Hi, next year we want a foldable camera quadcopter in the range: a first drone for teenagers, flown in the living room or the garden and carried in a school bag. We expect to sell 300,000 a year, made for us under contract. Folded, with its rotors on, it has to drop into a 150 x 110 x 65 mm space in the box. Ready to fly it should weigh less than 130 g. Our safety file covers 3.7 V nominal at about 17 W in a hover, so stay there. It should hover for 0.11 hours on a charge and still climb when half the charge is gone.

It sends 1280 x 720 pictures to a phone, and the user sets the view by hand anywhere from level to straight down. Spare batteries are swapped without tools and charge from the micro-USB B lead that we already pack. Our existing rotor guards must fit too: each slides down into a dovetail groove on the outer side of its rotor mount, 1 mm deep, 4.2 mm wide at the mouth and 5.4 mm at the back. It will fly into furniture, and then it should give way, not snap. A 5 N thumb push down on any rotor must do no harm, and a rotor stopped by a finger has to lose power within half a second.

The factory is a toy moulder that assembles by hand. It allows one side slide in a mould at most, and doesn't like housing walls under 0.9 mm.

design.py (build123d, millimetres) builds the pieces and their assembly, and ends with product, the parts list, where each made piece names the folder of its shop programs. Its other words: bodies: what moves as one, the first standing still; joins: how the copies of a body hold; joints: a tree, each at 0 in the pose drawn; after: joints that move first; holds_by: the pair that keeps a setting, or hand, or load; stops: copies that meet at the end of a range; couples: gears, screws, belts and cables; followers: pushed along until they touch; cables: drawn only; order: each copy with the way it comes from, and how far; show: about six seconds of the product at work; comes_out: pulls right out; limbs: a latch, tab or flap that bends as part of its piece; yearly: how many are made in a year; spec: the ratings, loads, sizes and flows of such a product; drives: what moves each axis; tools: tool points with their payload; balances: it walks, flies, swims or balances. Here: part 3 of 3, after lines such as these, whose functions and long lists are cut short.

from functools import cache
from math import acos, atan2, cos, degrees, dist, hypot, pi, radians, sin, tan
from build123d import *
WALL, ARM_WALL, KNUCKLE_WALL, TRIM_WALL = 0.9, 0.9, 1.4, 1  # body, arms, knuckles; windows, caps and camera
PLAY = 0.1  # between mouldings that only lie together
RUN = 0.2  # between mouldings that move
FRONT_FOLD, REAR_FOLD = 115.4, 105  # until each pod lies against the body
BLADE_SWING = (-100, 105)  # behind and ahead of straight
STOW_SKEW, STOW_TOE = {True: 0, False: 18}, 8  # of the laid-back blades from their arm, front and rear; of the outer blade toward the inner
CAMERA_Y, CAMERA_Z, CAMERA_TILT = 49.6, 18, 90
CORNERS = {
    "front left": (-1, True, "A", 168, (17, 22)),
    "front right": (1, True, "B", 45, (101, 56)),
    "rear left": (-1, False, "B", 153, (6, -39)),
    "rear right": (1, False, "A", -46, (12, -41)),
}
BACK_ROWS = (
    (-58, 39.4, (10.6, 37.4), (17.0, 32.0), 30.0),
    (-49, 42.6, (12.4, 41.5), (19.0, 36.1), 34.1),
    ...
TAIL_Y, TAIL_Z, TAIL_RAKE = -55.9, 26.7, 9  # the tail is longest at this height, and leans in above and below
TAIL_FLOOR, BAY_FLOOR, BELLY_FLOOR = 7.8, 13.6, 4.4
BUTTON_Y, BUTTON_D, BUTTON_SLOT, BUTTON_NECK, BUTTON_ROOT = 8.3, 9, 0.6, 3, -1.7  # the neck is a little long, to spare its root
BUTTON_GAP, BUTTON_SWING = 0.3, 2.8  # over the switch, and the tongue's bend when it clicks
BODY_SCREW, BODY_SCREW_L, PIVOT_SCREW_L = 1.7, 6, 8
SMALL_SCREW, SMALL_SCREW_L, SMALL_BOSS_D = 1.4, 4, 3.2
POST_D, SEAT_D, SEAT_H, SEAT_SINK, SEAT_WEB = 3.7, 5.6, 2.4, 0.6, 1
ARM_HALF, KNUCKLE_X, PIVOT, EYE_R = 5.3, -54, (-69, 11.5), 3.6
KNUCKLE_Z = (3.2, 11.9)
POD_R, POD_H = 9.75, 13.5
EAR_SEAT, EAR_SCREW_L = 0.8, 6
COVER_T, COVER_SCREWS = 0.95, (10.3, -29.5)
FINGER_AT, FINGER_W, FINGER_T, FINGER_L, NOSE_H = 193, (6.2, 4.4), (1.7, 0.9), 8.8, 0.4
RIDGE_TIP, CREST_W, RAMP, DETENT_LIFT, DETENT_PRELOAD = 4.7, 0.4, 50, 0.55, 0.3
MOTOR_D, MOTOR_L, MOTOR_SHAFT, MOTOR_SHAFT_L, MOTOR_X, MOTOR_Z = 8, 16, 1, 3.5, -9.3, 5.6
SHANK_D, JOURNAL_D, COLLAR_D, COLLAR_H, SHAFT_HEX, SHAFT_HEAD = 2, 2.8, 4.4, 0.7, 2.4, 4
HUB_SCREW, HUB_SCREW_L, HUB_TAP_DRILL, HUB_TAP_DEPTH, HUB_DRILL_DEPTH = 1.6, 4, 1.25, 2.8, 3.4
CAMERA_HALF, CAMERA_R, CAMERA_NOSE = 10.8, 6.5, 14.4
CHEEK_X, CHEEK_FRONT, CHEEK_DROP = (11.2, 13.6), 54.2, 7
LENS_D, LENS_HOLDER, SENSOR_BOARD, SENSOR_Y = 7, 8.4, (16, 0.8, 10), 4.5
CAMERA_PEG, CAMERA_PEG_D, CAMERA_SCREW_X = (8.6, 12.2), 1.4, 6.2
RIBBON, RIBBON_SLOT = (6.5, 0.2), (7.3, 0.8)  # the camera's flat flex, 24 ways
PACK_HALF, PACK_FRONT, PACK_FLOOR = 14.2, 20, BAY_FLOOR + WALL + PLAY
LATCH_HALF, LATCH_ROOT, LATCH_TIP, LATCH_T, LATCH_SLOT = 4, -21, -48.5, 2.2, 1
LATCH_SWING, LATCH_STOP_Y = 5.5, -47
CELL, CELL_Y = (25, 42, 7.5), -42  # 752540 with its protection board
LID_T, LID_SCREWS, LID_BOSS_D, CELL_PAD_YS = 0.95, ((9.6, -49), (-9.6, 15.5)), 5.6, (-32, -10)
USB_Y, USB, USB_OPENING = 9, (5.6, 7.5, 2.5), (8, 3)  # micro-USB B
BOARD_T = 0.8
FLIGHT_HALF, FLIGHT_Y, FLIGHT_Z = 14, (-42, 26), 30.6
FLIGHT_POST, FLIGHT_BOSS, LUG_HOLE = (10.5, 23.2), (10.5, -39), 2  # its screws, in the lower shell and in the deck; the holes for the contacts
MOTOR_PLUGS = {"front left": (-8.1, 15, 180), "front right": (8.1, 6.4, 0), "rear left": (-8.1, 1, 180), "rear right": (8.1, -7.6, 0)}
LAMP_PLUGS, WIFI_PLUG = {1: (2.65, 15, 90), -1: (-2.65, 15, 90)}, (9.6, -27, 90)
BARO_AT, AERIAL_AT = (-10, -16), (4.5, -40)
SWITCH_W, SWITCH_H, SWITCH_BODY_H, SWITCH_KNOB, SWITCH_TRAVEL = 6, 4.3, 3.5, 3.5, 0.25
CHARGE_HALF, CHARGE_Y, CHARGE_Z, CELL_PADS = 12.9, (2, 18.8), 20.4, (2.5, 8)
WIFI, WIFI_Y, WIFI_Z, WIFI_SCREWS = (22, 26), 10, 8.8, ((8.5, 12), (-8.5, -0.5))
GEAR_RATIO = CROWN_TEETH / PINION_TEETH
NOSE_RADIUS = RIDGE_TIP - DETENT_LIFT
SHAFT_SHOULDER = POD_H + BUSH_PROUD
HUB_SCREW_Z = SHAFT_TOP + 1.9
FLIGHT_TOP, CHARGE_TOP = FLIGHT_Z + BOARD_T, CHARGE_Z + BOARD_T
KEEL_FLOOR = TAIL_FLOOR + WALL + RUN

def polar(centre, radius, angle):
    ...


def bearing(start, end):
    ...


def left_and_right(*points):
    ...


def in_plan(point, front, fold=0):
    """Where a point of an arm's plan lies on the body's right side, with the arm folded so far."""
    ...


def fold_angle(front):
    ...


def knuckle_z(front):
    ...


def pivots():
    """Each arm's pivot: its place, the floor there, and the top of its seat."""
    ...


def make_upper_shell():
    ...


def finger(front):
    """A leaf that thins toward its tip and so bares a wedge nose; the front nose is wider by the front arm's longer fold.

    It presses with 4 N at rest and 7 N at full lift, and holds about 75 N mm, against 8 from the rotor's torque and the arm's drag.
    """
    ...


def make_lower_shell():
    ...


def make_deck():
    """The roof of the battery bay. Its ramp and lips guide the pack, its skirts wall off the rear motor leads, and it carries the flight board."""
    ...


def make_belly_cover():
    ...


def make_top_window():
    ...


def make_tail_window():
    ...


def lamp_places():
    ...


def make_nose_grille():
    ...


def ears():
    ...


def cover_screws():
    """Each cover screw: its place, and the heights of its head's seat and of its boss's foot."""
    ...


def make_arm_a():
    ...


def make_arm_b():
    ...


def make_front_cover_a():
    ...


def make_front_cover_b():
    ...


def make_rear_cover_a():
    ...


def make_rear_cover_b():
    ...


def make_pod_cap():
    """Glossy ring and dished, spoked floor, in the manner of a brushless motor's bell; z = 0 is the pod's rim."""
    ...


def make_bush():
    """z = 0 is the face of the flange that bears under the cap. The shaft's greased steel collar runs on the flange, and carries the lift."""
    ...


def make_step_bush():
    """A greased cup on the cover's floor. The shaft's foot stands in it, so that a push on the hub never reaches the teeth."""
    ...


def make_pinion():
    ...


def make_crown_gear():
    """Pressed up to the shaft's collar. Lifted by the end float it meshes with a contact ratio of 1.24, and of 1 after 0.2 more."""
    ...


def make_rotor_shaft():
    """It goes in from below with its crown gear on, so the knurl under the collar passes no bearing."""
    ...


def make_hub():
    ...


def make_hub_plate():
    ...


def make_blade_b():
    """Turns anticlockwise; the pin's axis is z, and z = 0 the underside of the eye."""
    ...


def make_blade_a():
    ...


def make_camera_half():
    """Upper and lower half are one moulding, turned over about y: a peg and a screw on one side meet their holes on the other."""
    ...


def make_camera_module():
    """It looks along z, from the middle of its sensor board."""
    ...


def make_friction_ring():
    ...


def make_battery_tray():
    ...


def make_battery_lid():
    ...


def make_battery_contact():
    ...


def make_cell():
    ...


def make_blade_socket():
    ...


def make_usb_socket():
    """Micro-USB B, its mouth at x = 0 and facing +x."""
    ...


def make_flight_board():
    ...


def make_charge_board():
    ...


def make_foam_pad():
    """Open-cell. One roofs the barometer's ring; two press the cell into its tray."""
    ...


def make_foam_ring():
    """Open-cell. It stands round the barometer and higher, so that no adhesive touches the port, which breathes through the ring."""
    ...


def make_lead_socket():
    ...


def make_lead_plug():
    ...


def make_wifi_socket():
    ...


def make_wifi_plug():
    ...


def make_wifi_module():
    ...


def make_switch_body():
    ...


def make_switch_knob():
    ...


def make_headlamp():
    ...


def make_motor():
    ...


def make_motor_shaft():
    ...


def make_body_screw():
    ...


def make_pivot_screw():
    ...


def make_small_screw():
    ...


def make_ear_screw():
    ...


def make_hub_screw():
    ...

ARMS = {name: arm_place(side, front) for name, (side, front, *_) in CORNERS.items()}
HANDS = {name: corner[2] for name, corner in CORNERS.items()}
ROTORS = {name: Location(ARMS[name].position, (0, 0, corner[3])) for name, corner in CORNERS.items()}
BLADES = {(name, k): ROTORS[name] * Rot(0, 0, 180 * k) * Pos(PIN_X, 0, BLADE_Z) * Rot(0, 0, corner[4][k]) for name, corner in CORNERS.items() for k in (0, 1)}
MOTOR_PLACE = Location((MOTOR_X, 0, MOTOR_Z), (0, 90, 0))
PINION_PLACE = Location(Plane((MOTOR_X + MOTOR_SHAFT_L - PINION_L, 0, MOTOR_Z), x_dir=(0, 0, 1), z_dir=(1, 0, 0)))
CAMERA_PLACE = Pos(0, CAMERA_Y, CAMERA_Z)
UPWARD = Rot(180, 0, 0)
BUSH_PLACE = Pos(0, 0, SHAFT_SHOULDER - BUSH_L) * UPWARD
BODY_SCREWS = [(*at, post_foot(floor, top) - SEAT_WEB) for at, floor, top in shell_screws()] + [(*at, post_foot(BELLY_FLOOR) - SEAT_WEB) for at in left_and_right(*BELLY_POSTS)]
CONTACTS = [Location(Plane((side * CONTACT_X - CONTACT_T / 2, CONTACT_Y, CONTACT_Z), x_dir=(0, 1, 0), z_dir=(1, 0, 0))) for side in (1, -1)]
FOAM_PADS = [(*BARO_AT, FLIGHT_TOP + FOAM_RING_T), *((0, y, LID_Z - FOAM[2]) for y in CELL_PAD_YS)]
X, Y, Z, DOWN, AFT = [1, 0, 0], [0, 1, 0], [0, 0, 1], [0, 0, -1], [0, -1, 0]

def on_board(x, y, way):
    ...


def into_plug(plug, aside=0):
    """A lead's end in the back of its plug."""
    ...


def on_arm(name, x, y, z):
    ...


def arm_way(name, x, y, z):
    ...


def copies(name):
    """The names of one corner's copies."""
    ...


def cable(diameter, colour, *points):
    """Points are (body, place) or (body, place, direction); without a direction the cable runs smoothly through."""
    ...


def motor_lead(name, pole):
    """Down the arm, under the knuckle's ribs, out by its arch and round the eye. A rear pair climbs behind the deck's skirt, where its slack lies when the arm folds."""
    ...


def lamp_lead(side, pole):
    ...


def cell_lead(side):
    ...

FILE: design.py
def finger_limb(name):
    """The finger bends about a line just above the pivot's seat."""
    side, front = CORNERS[name][:2]
    box, z = finger(front).bounding_box(), knuckle_z(front)[0]
    x, y = in_plan(polar(PIVOT, NOSE_RADIUS + NOSE_H, FINGER_AT), front)
    out = polar((0, 0), 1, bearing(in_plan(PIVOT, front), (x, y)))
    xs = sorted((side * (box.min.X - 0.05), side * (box.max.X + 0.05)))
    return {"name": f"{name} detent", "of": "Lower shell-1", "box": [[xs[0], box.min.Y - 0.05, z], [xs[1], box.max.Y + 0.05, box.max.Z + 0.1]],
            "at": [side * x, y, z], "axis": [-out[1], side * out[0], 0], "range": [0, degrees(atan2(DETENT_LIFT + PLAY, box.max.Z - z))]}


def blade_range(name, k):
    low, high = BLADE_SWING if HANDS[name] == "B" else (-BLADE_SWING[1], -BLADE_SWING[0])
    return [end - CORNERS[name][4][k] for end in (low, high)]


def rotor_set(name, hub_angle=None, swings=(0, 0)):
    """Joint values that turn a hub to this angle from +x and swing its blades so far from straight."""
    turn = {} if hub_angle is None else {f"{name} rotor": hub_angle - CORNERS[name][3]}
    return {**turn, **{f"{name} blade {k + 1}": swings[k] - CORNERS[name][4][k] for k in (0, 1)}}


def stowed(name):
    """The hub across the arm, and both blades laid back along it."""
    front, hand, posed = CORNERS[name][1:4]
    along = ARMS[name].orientation.Z + (1 if hand == "A" else -1) * STOW_SKEW[front]
    square = min((90, -90), key=lambda turn: abs((along + turn - posed + 180) % 360 - 180))
    outer = 1 if (square > 0) == (hand == "A") else 0
    swings = [turn * (1 + STOW_TOE / 90 * (k == outer)) for k, turn in enumerate((square, -square))]
    return rotor_set(name, posed + (along + square - posed + 180) % 360 - 180, swings)


def corner_joints(name):
    arm, rotor, front = f"{name} arm", f"{name} rotor", CORNERS[name][1]
    behind = name.replace("front", "rear")
    first = {**stowed(name), **(stowed(behind) | {f"{behind} fold": REAR_FOLD} if front else {})}
    return [{"name": f"{name} fold", "type": "hinge", "on": "body", "moves": arm, "at": on_arm(name, *PIVOT, sum(KNUCKLE_Z) / 2), "axis": Z if HANDS[name] == "A" else DOWN,
             "range": [0, fold_angle(front)], "after": first, "holds_by": [copies(name)["Arm"], "Lower shell-1"]},
            {"name": rotor, "type": "hinge", "on": arm, "moves": rotor, "at": on_arm(name, 0, 0, POD_H), "axis": Z},
            {"name": f"{name} motor", "type": "hinge", "on": arm, "moves": f"{name} motor", "at": on_arm(name, MOTOR_X, 0, MOTOR_Z), "axis": arm_way(name, 1, 0, 0)},
            *({"name": f"{name} blade {k + 1}", "type": "hinge", "on": rotor, "moves": f"{name} blade {k + 1}", "at": list(BLADES[name, k].position), "axis": Z,
               "range": blade_range(name, k), "after": {f"{name} blade {2 - k}": -CORNERS[name][4][1 - k]}, "holds_by": "load"} for k in (0, 1))]  # free: the spin pulls them straight


def corner_bodies(name):
    c = copies(name)
    return {f"{name} arm": [c["Arm"], c["Cover"], c["Pod cap"], c["Bush"], c["Step bush"], c["Motor"], *c["Screws"]],
            f"{name} rotor": [c["Rotor shaft"], c["Crown gear"], c["Hub"], c["Hub plate"], c["Hub screw"]],
            f"{name} motor": [c["Motor shaft"], c["Pinion"]], **{f"{name} blade {k + 1}": [c["Blades"][k]] for k in (0, 1)}}


def corner_joins(name):
    c = copies(name)
    return [[c["Bush"], c["Pod cap"], "press"], [c["Step bush"], c["Cover"], "press"],  # these only centre; flange and floor take the loads
            [c["Pod cap"], c["Arm"], "glue"], [c["Pinion"], c["Motor shaft"], "press"], [c["Crown gear"], c["Rotor shaft"], "press"]]


def put(names, way=None, travel=20):
    return {"put": [names] if isinstance(names, str) else list(names), **({"from": way, "travel": travel} if way else {})}


def arm_steps(name):
    c = copies(name)
    return {"group": f"{name} arm unit", "steps": [
        put(c["Arm"]),
        {"group": f"{name} cap", "steps": [put(c["Pod cap"]), put(c["Bush"], DOWN)]}, put(f"@{name} cap", DOWN),
        {"group": f"{name} spindle", "steps": [put(c["Rotor shaft"]), put(c["Crown gear"], DOWN)]}, put(f"@{name} spindle", DOWN, 25),
        {"group": f"{name} drive", "steps": [put([c["Motor"], c["Motor shaft"]]), put(c["Pinion"], arm_way(name, 1, 0, 0), 10)]}, put(f"@{name} drive", DOWN),  # the pinion is pressed flush with the shaft's end
        {"group": f"{name} cover", "steps": [put(c["Cover"]), put(c["Step bush"], Z)]}, put(f"@{name} cover", DOWN),
        put(c["Screws"], DOWN, 35)]}


def rotor_steps(name):
    c = copies(name)
    return [put(c["Hub"], Z), put(c["Blades"], Z), put(c["Hub plate"], Z), put(c["Hub screw"], Z)]


def numbered(name, first, last):
    return [f"{name}-{k}" for k in range(first, last + 1)]


def made(folder, material, finish):
    return {"folder": folder, "material": material, "finish": finish}


def spin(turns):
    return {f"{name} rotor": 360 * turns * (1 if HANDS[name] == "B" else -1) for name in CORNERS}


if __name__ == "__main__":
    arm_a, arm_b, blade_a, blade_b = make_arm_a(), make_arm_b(), make_blade_a(), make_blade_b()
    cap, bush, motor, motor_shaft, pinion, crown = make_pod_cap(), make_bush(), make_motor(), make_motor_shaft(), make_pinion(), make_crown_gear()
    shaft, hub, plate, camera_half, ring = make_rotor_shaft(), make_hub(), make_hub_plate(), make_camera_half(), make_friction_ring()
    contact, lamp, foam, step_bush, socket, plug = make_battery_contact(), make_headlamp(), make_foam_pad(), make_step_bush(), make_lead_socket(), make_lead_plug()
    body_screw, pivot_screw, small_screw, ear_screw, hub_screw = make_body_screw(), make_pivot_screw(), make_small_screw(), make_ear_screw(), make_hub_screw()
    assembly = Compound(children=[
        Location() * make_lower_shell(),  # Lower shell-1
        Location() * make_upper_shell(),  # Upper shell-1
        Location() * make_belly_cover(),  # Belly cover-1
        Location() * make_top_window(),  # Top window-1
        Location() * make_tail_window(),  # Tail window-1
        Location() * make_nose_grille(),  # Nose grille-1
        *[place * Pos(0, 0, -1) * lamp for place in lamp_places()],  # Headlamp
        Location() * make_deck(),  # Deck-1
        Pos(0, 0, FLIGHT_Z) * make_flight_board(),  # Flight board-1
        *[on_board(*place) * socket for place in (*MOTOR_PLUGS.values(), *LAMP_PLUGS.values())],  # Lead socket
        *[on_board(*place) * plug for place in (*MOTOR_PLUGS.values(), *LAMP_PLUGS.values())],  # Lead plug
        on_board(*WIFI_PLUG) * make_wifi_socket(),  # Wifi socket-1
        on_board(*WIFI_PLUG) * make_wifi_plug(),  # Wifi plug-1
        Pos(*BARO_AT, FLIGHT_TOP) * make_foam_ring(),  # Foam ring-1
        *[Pos(*at) * foam for at in FOAM_PADS],  # Foam pad
        Pos(0, BUTTON_Y, FLIGHT_TOP) * make_switch_body(),  # Power switch-1
        Pos(0, BUTTON_Y, FLIGHT_TOP) * make_switch_knob(),  # Switch knob-1
        Pos(0, WIFI_Y, WIFI_Z) * make_wifi_module(),  # Wifi module-1
        *[place * contact for place in CONTACTS],  # Battery contact
        *[CAMERA_PLACE * Rot(0, turn, 0) * camera_half for turn in (0, 180)],  # Camera half
        CAMERA_PLACE * Location((0, SENSOR_Y, 0), (-90, 0, 0)) * make_camera_module(),  # Camera module-1
        *[CAMERA_PLACE * Location((side * sum(CHEEK_X) / 2, 0, 0), (0, 90, 0)) * ring for side in (1, -1)],  # Friction ring
        Location() * make_battery_tray(),  # Battery tray-1
        Location() * make_battery_lid(),  # Battery lid-1
        Pos(0, CELL_Y, PACK_FLOOR + WALL) * make_cell(),  # Cell-1
        Pos(0, 0, CHARGE_Z) * make_charge_board(),  # Charge board-1
        Pos(0, PACK_FRONT - PLAY, CHARGE_TOP) * make_blade_socket(),  # Blade socket-1
        Pos(PACK_HALF - RUN, USB_Y, CHARGE_TOP) * make_usb_socket(),  # USB socket-1
        *[place * arm_a for name, place in ARMS.items() if HANDS[name] == "A"],  # Arm A
        *[place * arm_b for name, place in ARMS.items() if HANDS[name] == "B"],  # Arm B
        ARMS["front left"] * make_front_cover_a(),  # Front cover A-1
        ARMS["front right"] * make_front_cover_b(),  # Front cover B-1
        ARMS["rear right"] * make_rear_cover_a(),  # Rear cover A-1
        ARMS["rear left"] * make_rear_cover_b(),  # Rear cover B-1
        *[place * Pos(0, 0, POD_H) * cap for place in ARMS.values()],  # Pod cap
        *[place * BUSH_PLACE * bush for place in ARMS.values()],  # Bush
        *[place * Pos(0, 0, COVER_T) * step_bush for place in ARMS.values()],  # Step bush
        *[place * MOTOR_PLACE * motor for place in ARMS.values()],  # Motor
        *[place * MOTOR_PLACE * motor_shaft for place in ARMS.values()],  # Motor shaft
        *[place * PINION_PLACE * pinion for place in ARMS.values()],  # Pinion
        *[place * Pos(0, 0, MOTOR_Z) * crown for place in ARMS.values()],  # Crown gear
        *[place * Pos(0, 0, SHAFT_SHOULDER) * shaft for place in ROTORS.values()],  # Rotor shaft
        *[place * hub for place in ROTORS.values()],  # Hub
        *[place * plate for place in ROTORS.values()],  # Hub plate
        *[place * blade_a for (name, _), place in BLADES.items() if HANDS[name] == "A"],  # Blade A
        *[place * blade_b for (name, _), place in BLADES.items() if HANDS[name] == "B"],  # Blade B
        *[place * Pos(0, 0, HUB_SCREW_Z) * hub_screw for place in ROTORS.values()],  # Hub screw
        *[Pos(*at, top - SEAT_WEB) * UPWARD * pivot_screw for at, _, top in pivots()],  # Pivot screw
        *[Pos(*at) * UPWARD * body_screw for at in BODY_SCREWS],  # Body screw
        *[Pos(*at, CHARGE_TOP + SEAT_WEB) * body_screw for at in LID_SCREWS],  # Body screw
        *[place * Pos(*at, EAR_SEAT) * UPWARD * ear_screw for place in ARMS.values() for at in ears()],  # Ear screw
        *[place * Pos(*at, seat) * UPWARD * small_screw for place in ARMS.values() for at, seat, _ in cover_screws()[:2]],  # Small screw
        *[Pos(*at, WIFI_Z + BOARD_T) * small_screw for at in WIFI_SCREWS],  # Small screw
        *[CAMERA_PLACE * Rot(0, turn, 0) * Pos(CAMERA_SCREW_X, 0, -SEAT_WEB) * UPWARD * small_screw for turn in (0, 180)],  # Small screw
        *[Pos(*at, FLIGHT_TOP) * small_screw for at in left_and_right(FLIGHT_BOSS, FLIGHT_POST)],  # Small screw
    ])

GREY, BLACK = "#77736f paint", "#2c2c2f plastic"
MOTOR_NAME = "coreless motor 8 x 16, shaft 1, 3.7 V 5 W, 60000 rpm"
SWITCH_NAME = "tactile switch 6 x 6 x 4.3, surface mount, 1.6 N"
PACK = ["Battery tray-1", "Battery lid-1", "Cell-1", "Charge board-1", "Blade socket-1", "USB socket-1", *numbered("Foam pad", 2, 3), *numbered("Body screw", 9, 10)]
SOCKETS, PLUGS = ([*numbered(f"Lead {part}", 1, 6), f"Wifi {part}-1"] for part in ("socket", "plug"))
BUTTON_Z = BACK_ROWS[4][1] - WALL / 2
WIFI_EDGE_Y, WIFI_LEAD_Z = WIFI_Y + WIFI[1] / 2, WIFI_Z + BOARD_T + 0.6

product = {
    "name": "Folding camera quadcopter",
    "yearly": 300000,
    "pieces": {
        "Lower shell": made("lower_shell", "ABS", GREY),
        "Upper shell": made("upper_shell", "ABS", GREY),
        "Belly cover": made("belly_cover", "ABS", BLACK),
        "Deck": made("deck", "ABS", BLACK),
        "Top window": made("top_window", "PC", "#0a8fd0 plastic"),
        "Tail window": made("tail_window", "PC", "#14608f plastic"),
        "Nose grille": made("nose_grille", "ABS", BLACK),
        "Arm A": made("arm_a", "ABS", BLACK),
        "Arm B": made("arm_b", "ABS", BLACK),
        "Front cover A": made("front_cover_a", "ABS", BLACK),
        "Front cover B": made("front_cover_b", "ABS", BLACK),
        "Rear cover A": made("rear_cover_a", "ABS", BLACK),
        "Rear cover B": made("rear_cover_b", "ABS", BLACK),
        "Pod cap": made("pod_cap", "ABS", "#18181a plastic"),
        "Bush": made("bush", "acetal (POM)", "#d8dade plastic"),
        "Step bush": made("step_bush", "acetal (POM)", "#d8dade plastic"),
        "Crown gear": made("crown_gear", "acetal (POM)", "white plastic"),
        "Rotor shaft": {**made("rotor_shaft", "cold-heading steel C10C", "nickel"),
                        "threads": [{"male": False, "d": HUB_SCREW, "pitch": 0.35, "from": [0, 0, SHAFT_HEAD], "to": [0, 0, SHAFT_HEAD - HUB_TAP_DEPTH]}]},
        "Hub": made("hub", "ABS", BLACK),
        "Hub plate": made("hub_plate", "ABS", BLACK),
        "Blade A": made("blade_a", "PP", "#3c3c3f plastic"),
        "Blade B": made("blade_b", "PP", "#3c3c3f plastic"),
        "Camera half": made("camera_half", "ABS", BLACK),
        "Battery tray": made("battery_tray", "ABS", BLACK),
        "Battery lid": made("battery_lid", "ABS", BLACK),
        "Battery contact": made("battery_contact", "brass C260", "tin"),
        "Foam pad": made("foam_pad", "foam", "black foam"),
        "Foam ring": made("foam_ring", "foam", "black foam"),
        "Flight board": made("flight_board", "FR4", "green"),
        "Charge board": made("charge_board", "FR4", "green"),
        "Motor": {"bought": MOTOR_NAME, "material": "steel, nickel plated", "finish": "nickel", "grams": 3.9},
        "Motor shaft": {"bought": MOTOR_NAME, "material": "stainless steel", "finish": "steel", "grams": 0.11},
        "Pinion": {"bought": "motor pinion, module 0.4, 9 teeth, bore 0.98, 2.5 long", "material": "brass", "finish": "brass"},
        "Lead socket": {"bought": "Molex Pico-EZmate socket 78171, 2 poles, 1.2 mm pitch, 2.5 A", "material": "pa6", "finish": "black plastic", "grams": 0.03},
        "Lead plug": {"bought": "Molex Pico-EZmate plug 78172, 2 poles, 1.2 mm pitch, 2.5 A", "material": "pa6", "finish": "white plastic", "grams": 0.02},
        "Wifi socket": {"bought": "Molex Pico-EZmate socket 78171, 3 poles, 1.2 mm pitch, 2 A", "material": "pa6", "finish": "black plastic", "grams": 0.04},
        "Wifi plug": {"bought": "Molex Pico-EZmate plug 78172, 3 poles, 1.2 mm pitch, 2 A", "material": "pa6", "finish": "white plastic", "grams": 0.03},
        "Power switch": {"bought": SWITCH_NAME, "material": "pa6", "finish": "black plastic", "grams": 0.25},
        "Switch knob": {"bought": SWITCH_NAME, "material": "pom", "finish": "grey plastic", "grams": 0.025},
        "Cell": {"bought": "lithium pouch cell 752540, 3.7 V, 0.55 Ah, 25 C, with protection board and thermistor", "material": "cell in aluminium foil", "finish": "aluminium", "grams": 13.5},
        "Blade socket": {"bought": "battery blade socket, 2 poles, 5 mm pitch, 10 A", "material": "pa6", "finish": "black plastic", "grams": 0.5},
        "USB socket": {"bought": "USB socket micro-B, board mount, 1.8 A", "material": "stainless steel", "finish": "steel", "grams": 0.25},
        "Camera module": {"bought": "camera module 1280 x 720 with M7 lens, 2.8 V 0.15 W", "material": "pc", "finish": "#101014 plastic", "grams": 0.9},
        "Wifi module": {"bought": "Wi-Fi video module 2.4 GHz, 3.7 V 0.8 W", "material": "FR4", "finish": "green", "grams": 2},
        "Headlamp": {"bought": "LED 3", "finish": "clear"},
        "Friction ring": {"bought": "ORING 4x1", "material": "rubber NBR", "finish": "black rubber"},
        "Body screw": {"bought": f"TAPPING {BODY_SCREW}x{BODY_SCREW_L}", "finish": "zinc steel"},
        "Pivot screw": {"bought": f"TAPPING {BODY_SCREW}x{PIVOT_SCREW_L}", "finish": "zinc steel"},
        "Small screw": {"bought": f"TAPPING {SMALL_SCREW}x{SMALL_SCREW_L}", "finish": "blackened steel"},
        "Ear screw": {"bought": f"TAPPING {SMALL_SCREW}x{EAR_SCREW_L}", "finish": "blackened steel"},
        "Hub screw": {"bought": "ISO7045 M1.6x4", "finish": "nickel"},  # bought with a locking patch on its thread
    },
    "bodies": {
        "body": ["Lower shell-1"],
        **{body: names for name in CORNERS for body, names in corner_bodies(name).items()},
        "camera": [*numbered("Camera half", 1, 2), "Camera module-1", *numbered("Small screw", 11, 12), *numbered("Friction ring", 1, 2)],
        "pack": PACK,
        "switch knob": ["Switch knob-1"],
    },
    "joins": [
        *(join for name in CORNERS for join in corner_joins(name)),
        ["Top window-1", "Upper shell-1", "glue"], ["Tail window-1", "Upper shell-1", "glue"],
        *([lamp, "Nose grille-1", "glue"] for lamp in numbered("Headlamp", 1, 2)),
        ["Power switch-1", "Flight board-1", "solder"], ["Foam ring-1", "Flight board-1", "glue"], ["Foam pad-1", "Foam ring-1", "glue"],
        *([part, "Flight board-1", "solder"] for part in (*SOCKETS, *numbered("Battery contact", 1, 2))),
        *([plug, socket, "press"] for plug, socket in zip(PLUGS, SOCKETS)),
        *([pad, "Battery lid-1", "glue"] for pad in numbered("Foam pad", 2, 3)),
        ["Blade socket-1", "Charge board-1", "solder"], ["USB socket-1", "Charge board-1", "solder"],
    ],
    "joints": [
        *(joint for name in CORNERS for joint in corner_joints(name)),
        {"name": "camera tilt", "type": "hinge", "on": "body", "moves": "camera", "at": [0, CAMERA_Y, CAMERA_Z], "axis": [-1, 0, 0], "range": [0, CAMERA_TILT],
         "holds_by": ["Friction ring-1", "Belly cover-1"]},
        {"name": "battery", "type": "slide", "on": "body", "moves": "pack", "at": [0, TAIL_Y, CHARGE_Z], "axis": AFT, "range": [0, PACK_FRONT - TAIL_Y + 4],
         "comes_out": True, "after": {"latch": LATCH_SWING}, "holds_by": ["Battery tray-1", "Lower shell-1"]},
        {"name": "power switch", "type": "slide", "on": "body", "moves": "switch knob", "at": [0, BUTTON_Y, FLIGHT_TOP + SWITCH_H], "axis": DOWN, "range": [0, SWITCH_TRAVEL]},
    ],
    "limbs": [
        *(finger_limb(name) for name in CORNERS),
        {"name": "latch", "of": "Battery tray-1", "box": [[-LATCH_HALF - 0.3, LATCH_TIP - 0.3, TAIL_FLOOR - 0.1], [LATCH_HALF + 0.3, LATCH_ROOT - 0.2, KEEL_FLOOR + LATCH_T + 0.2]],
         "at": [0, LATCH_ROOT, KEEL_FLOOR + LATCH_T / 2], "axis": [-1, 0, 0], "range": [0, LATCH_SWING]},
        {"name": "power button", "of": "Upper shell-1", "box": [[-BUTTON_D / 2 - 0.2, BUTTON_ROOT + 0.2, FLIGHT_TOP + SWITCH_H], [BUTTON_D / 2 + 0.2, BUTTON_Y + BUTTON_D / 2 + 0.2, BUTTON_Z + 2]],
         "at": [0, BUTTON_ROOT, BUTTON_Z], "axis": [-1, 0, 0], "range": [0, BUTTON_SWING]},
    ],
    "followers": [
        *({"joint": f"{name} detent", "between": [f"{name} detent", copies(name)["Arm"]], "toward": -1} for name in CORNERS),
        {"joint": "power switch", "between": ["Switch knob-1", "power button"], "toward": -1},
    ],
    "stops": [
        *({"joint": f"{name} fold", "at": 0, "between": [copies(name)["Arm"], "Lower shell-1"]} for name in CORNERS),
        *({"joint": f"{name} fold", "at": fold_angle(CORNERS[name][1]), "between": [copies(name)["Arm"], "Upper shell-1" if CORNERS[name][1] else "Belly cover-1"]} for name in CORNERS),
        {"joint": "camera tilt", "at": 0, "between": ["Camera half-2", "Lower shell-1"]},
        {"joint": "camera tilt", "at": CAMERA_TILT, "between": ["Camera half-1", "Belly cover-1"]},
        {"joint": "battery", "at": 0, "between": ["Battery tray-1", "Lower shell-1"]},
    ],
    "couples": [{"follows": f"{name} motor", "drive": f"{name} rotor", "ratio": GEAR_RATIO, "between": [copies(name)["Pinion"], copies(name)["Crown gear"]]} for name in CORNERS],
    # The winding has 0.5 ohm and gives 0.59 N mm an ampere: 0.9 N mm at 1.65 A, and 1.4 at the board's limit of 2.5 A; then 4 : 1 at 85%.
    # A rotor hovers at 6,600 rpm on 2.8 N mm. The four lift 183 g at 8,500 rpm on a fresh cell, and 150 g at 7,700 rpm on a half-spent one
    "drives": [{"joint": f"{name} rotor", "by": [copies(name)["Motor"], copies(name)["Motor shaft"]], "rated": 0.003, "peak": 0.0047, "speed": 51000} for name in CORNERS],
    "tools": [{"on": "Camera module-1", "at": [0, CAMERA_Y + CAMERA_NOSE, CAMERA_Z], "payload_kg": 0}],
    "balances": True,
    # Rails
    #   VBAT  3.0 to 4.2 V from the cell, through its protection, the blade socket and two contacts in the board: 4.7 A in hover, 10 A with all four motors at their limit
    #   +3V0  regulator on the flight board, 50 mA: controller, inertial chip, barometer, receiver
    #   VBUS  5 V from the micro-USB socket to the charger in the pack, 0.26 A
    # Loads
    #   four motors, 1.5 A each in hover: low-side power MOSFETs Q1 to Q4 with flywheel diodes, 28 AWG pairs on keyed plugs. Stalled, a motor would draw 7 A, so the
    #     controller reads a 15 milliohm shunt under each MOSFET in every pulse, holds it to 2.5 A, and stops all four if one needs that at under half duty for 0.2 s
    #   two headlamps, 10 mA each: Q5, a pair of leads and a plug each; the three blue lamps under the windows sit on the board and share Q6
    #   Wi-Fi module, 0.2 A: high-side MOSFET Q7 and a three-wire lead (supply, ground, serial commands) on a plug; it feeds the camera through the ribbon
    #   power button: controller input. Off opens Q1 to Q7 and puts the chips to sleep; the handset's stop key opens Q1 to Q4
    #   the cell's thermistor is read by its own protection board
    "cables": [
        *(motor_lead(name, pole) for name in CORNERS for pole in (1, -1)),
        *(lamp_lead(side, pole) for side in (1, -1) for pole in (1, -1)),
        *(cell_lead(side) for side in (1, -1)),
        cable(1.2, "yellow", ("body", (5.6, WIFI_EDGE_Y, WIFI_LEAD_Z), Y), ("body", (6.4, 30.4, BAY_FLOOR + 1), Z), ("body", (6.4, 30, 32), Z), ("body", (7, 22, 39)), ("body", (9, 0, 40)),
              ("body", (WIFI_PLUG[0], -16, 36)), into_plug(WIFI_PLUG)),
        # The camera's ribbon lies flat across x; its loop in the belly gives the 10 mm that the tilt winds on
        cable(RIBBON[1], "orange", ("camera", (0, CAMERA_Y + SENSOR_Y - SENSOR_BOARD[1] / 2, CAMERA_Z), AFT), ("camera", (0, CAMERA_Y - CAMERA_R, CAMERA_Z), AFT),
              *(("body", (0, y, z)) for y, z in ((39, 16.8), (35.6, 13.4), (34.2, 7.6), (32.2, 6.2), (30.4, 8), (29.6, 11.4), (28.2, 12.6), (26.8, 11.4), (25.4, 10.3))),
              ("body", (0, WIFI_EDGE_Y, WIFI_LEAD_Z), AFT)),
        # Quarter-wave wire aerials of the receiver and of the Wi-Fi module; their far ends are free
        cable(0.6, "grey", ("body", (*AERIAL_AT, FLIGHT_TOP), Z), ("body", (3, -36.5, 37)), ("body", (-4, -27, 40.5)), ("body", (-9, -17, 42.5))),
        cable(0.6, "grey", ("body", (8, WIFI_Y - WIFI[1] / 2 + 1.5, WIFI_Z + BOARD_T), Z), ("body", (7, -5, 11.6)), ("body", (-2, -9.4, 11)), ("body", (-15, -10.4, 11))),
    ],
    # The leads come on their parts and are laid as these go in. All are plugged on top of the flight board, and the contacts soldered there, before the upper shell closes
    "order": [
        put("Lower shell-1"),
        {"group": "camera unit", "steps": [put("Camera half-1"), put("Camera module-1", Z), put("Camera half-2", Z), put("Small screw-11", DOWN), put("Small screw-12", Z),
                                           put("Friction ring-1", X), put("Friction ring-2", [-1, 0, 0])]},
        put("@camera unit", DOWN, 30),
        {"group": "belly", "steps": [put("Belly cover-1"), put("Wifi module-1", Z), put(numbered("Small screw", 9, 10), Z)]},
        put("@belly", DOWN), put(numbered("Body screw", 5, 8), DOWN), put(numbered("Battery contact", 1, 2), Z, 25),
        {"group": "grille", "steps": [put("Nose grille-1"), put(numbered("Headlamp", 1, 2), AFT, 12)]}, put("@grille", Z),
        *(step for name in CORNERS for step in (arm_steps(name), put(f"@{name} arm unit", Z, 45))),
        {"group": "flight unit", "steps": [
            put("Flight board-1"), put(["Power switch-1", "Switch knob-1"], Z), put(SOCKETS, Z), put("Foam ring-1", Z), put("Foam pad-1", Z),
            put("Deck-1", DOWN), put(numbered("Small screw", 13, 14), Z)]},
        put("@flight unit", Z, 45), put(numbered("Small screw", 15, 16), Z), put(PLUGS, Z),
        {"group": "back", "steps": [put("Upper shell-1"), put("Top window-1", DOWN, 40), {"put": ["Tail window-1"], "path": [[0, 5, 0], [0, 0, -30]]}]},
        put("@back", Z, 45), put([*numbered("Pivot screw", 1, 4), *numbered("Body screw", 1, 4)], DOWN, 40),
        *(step for name in CORNERS for step in rotor_steps(name)),
        {"group": "battery pack", "steps": [
            put("Battery tray-1"), put("Cell-1", Z),
            {"group": "charger", "steps": [put("Charge board-1"), put(["Blade socket-1", "USB socket-1"], Z)]}, put("@charger", Z),
            {"group": "lid", "steps": [put("Battery lid-1"), put(numbered("Foam pad", 2, 3), DOWN)]}, put("@lid", Z), put(numbered("Body screw", 9, 10), Z)]},
        put("@battery pack", AFT, 85),
    ],
    "show": [
        {"move": {joint: value for name in CORNERS for joint, value in stowed(name).items()}, "seconds": 0.5},
        {"move": {"rear left fold": REAR_FOLD, "rear right fold": REAR_FOLD}, "seconds": 0.7},
        {"move": {"front left fold": FRONT_FOLD, "front right fold": FRONT_FOLD}, "seconds": 0.7},
        {"move": {"front left fold": 0, "front right fold": 0}, "seconds": 0.7},
        {"move": {"rear left fold": 0, "rear right fold": 0}, "seconds": 0.7},
        {"move": {joint: value for name in CORNERS for joint, value in rotor_set(name).items()} | {"power button": BUTTON_SWING}, "seconds": 0.4},
        {"move": {"power button": 0, "camera tilt": 60}, "light": True, "seconds": 0.5},
        {"move": spin(5), "seconds": 2.5, "steady": True},
    ],
    "spec": {"size": [None, None, 55], "grams": 100,
             "volts": 3.7, "watts": 17, "run_hours": 0.11},
}
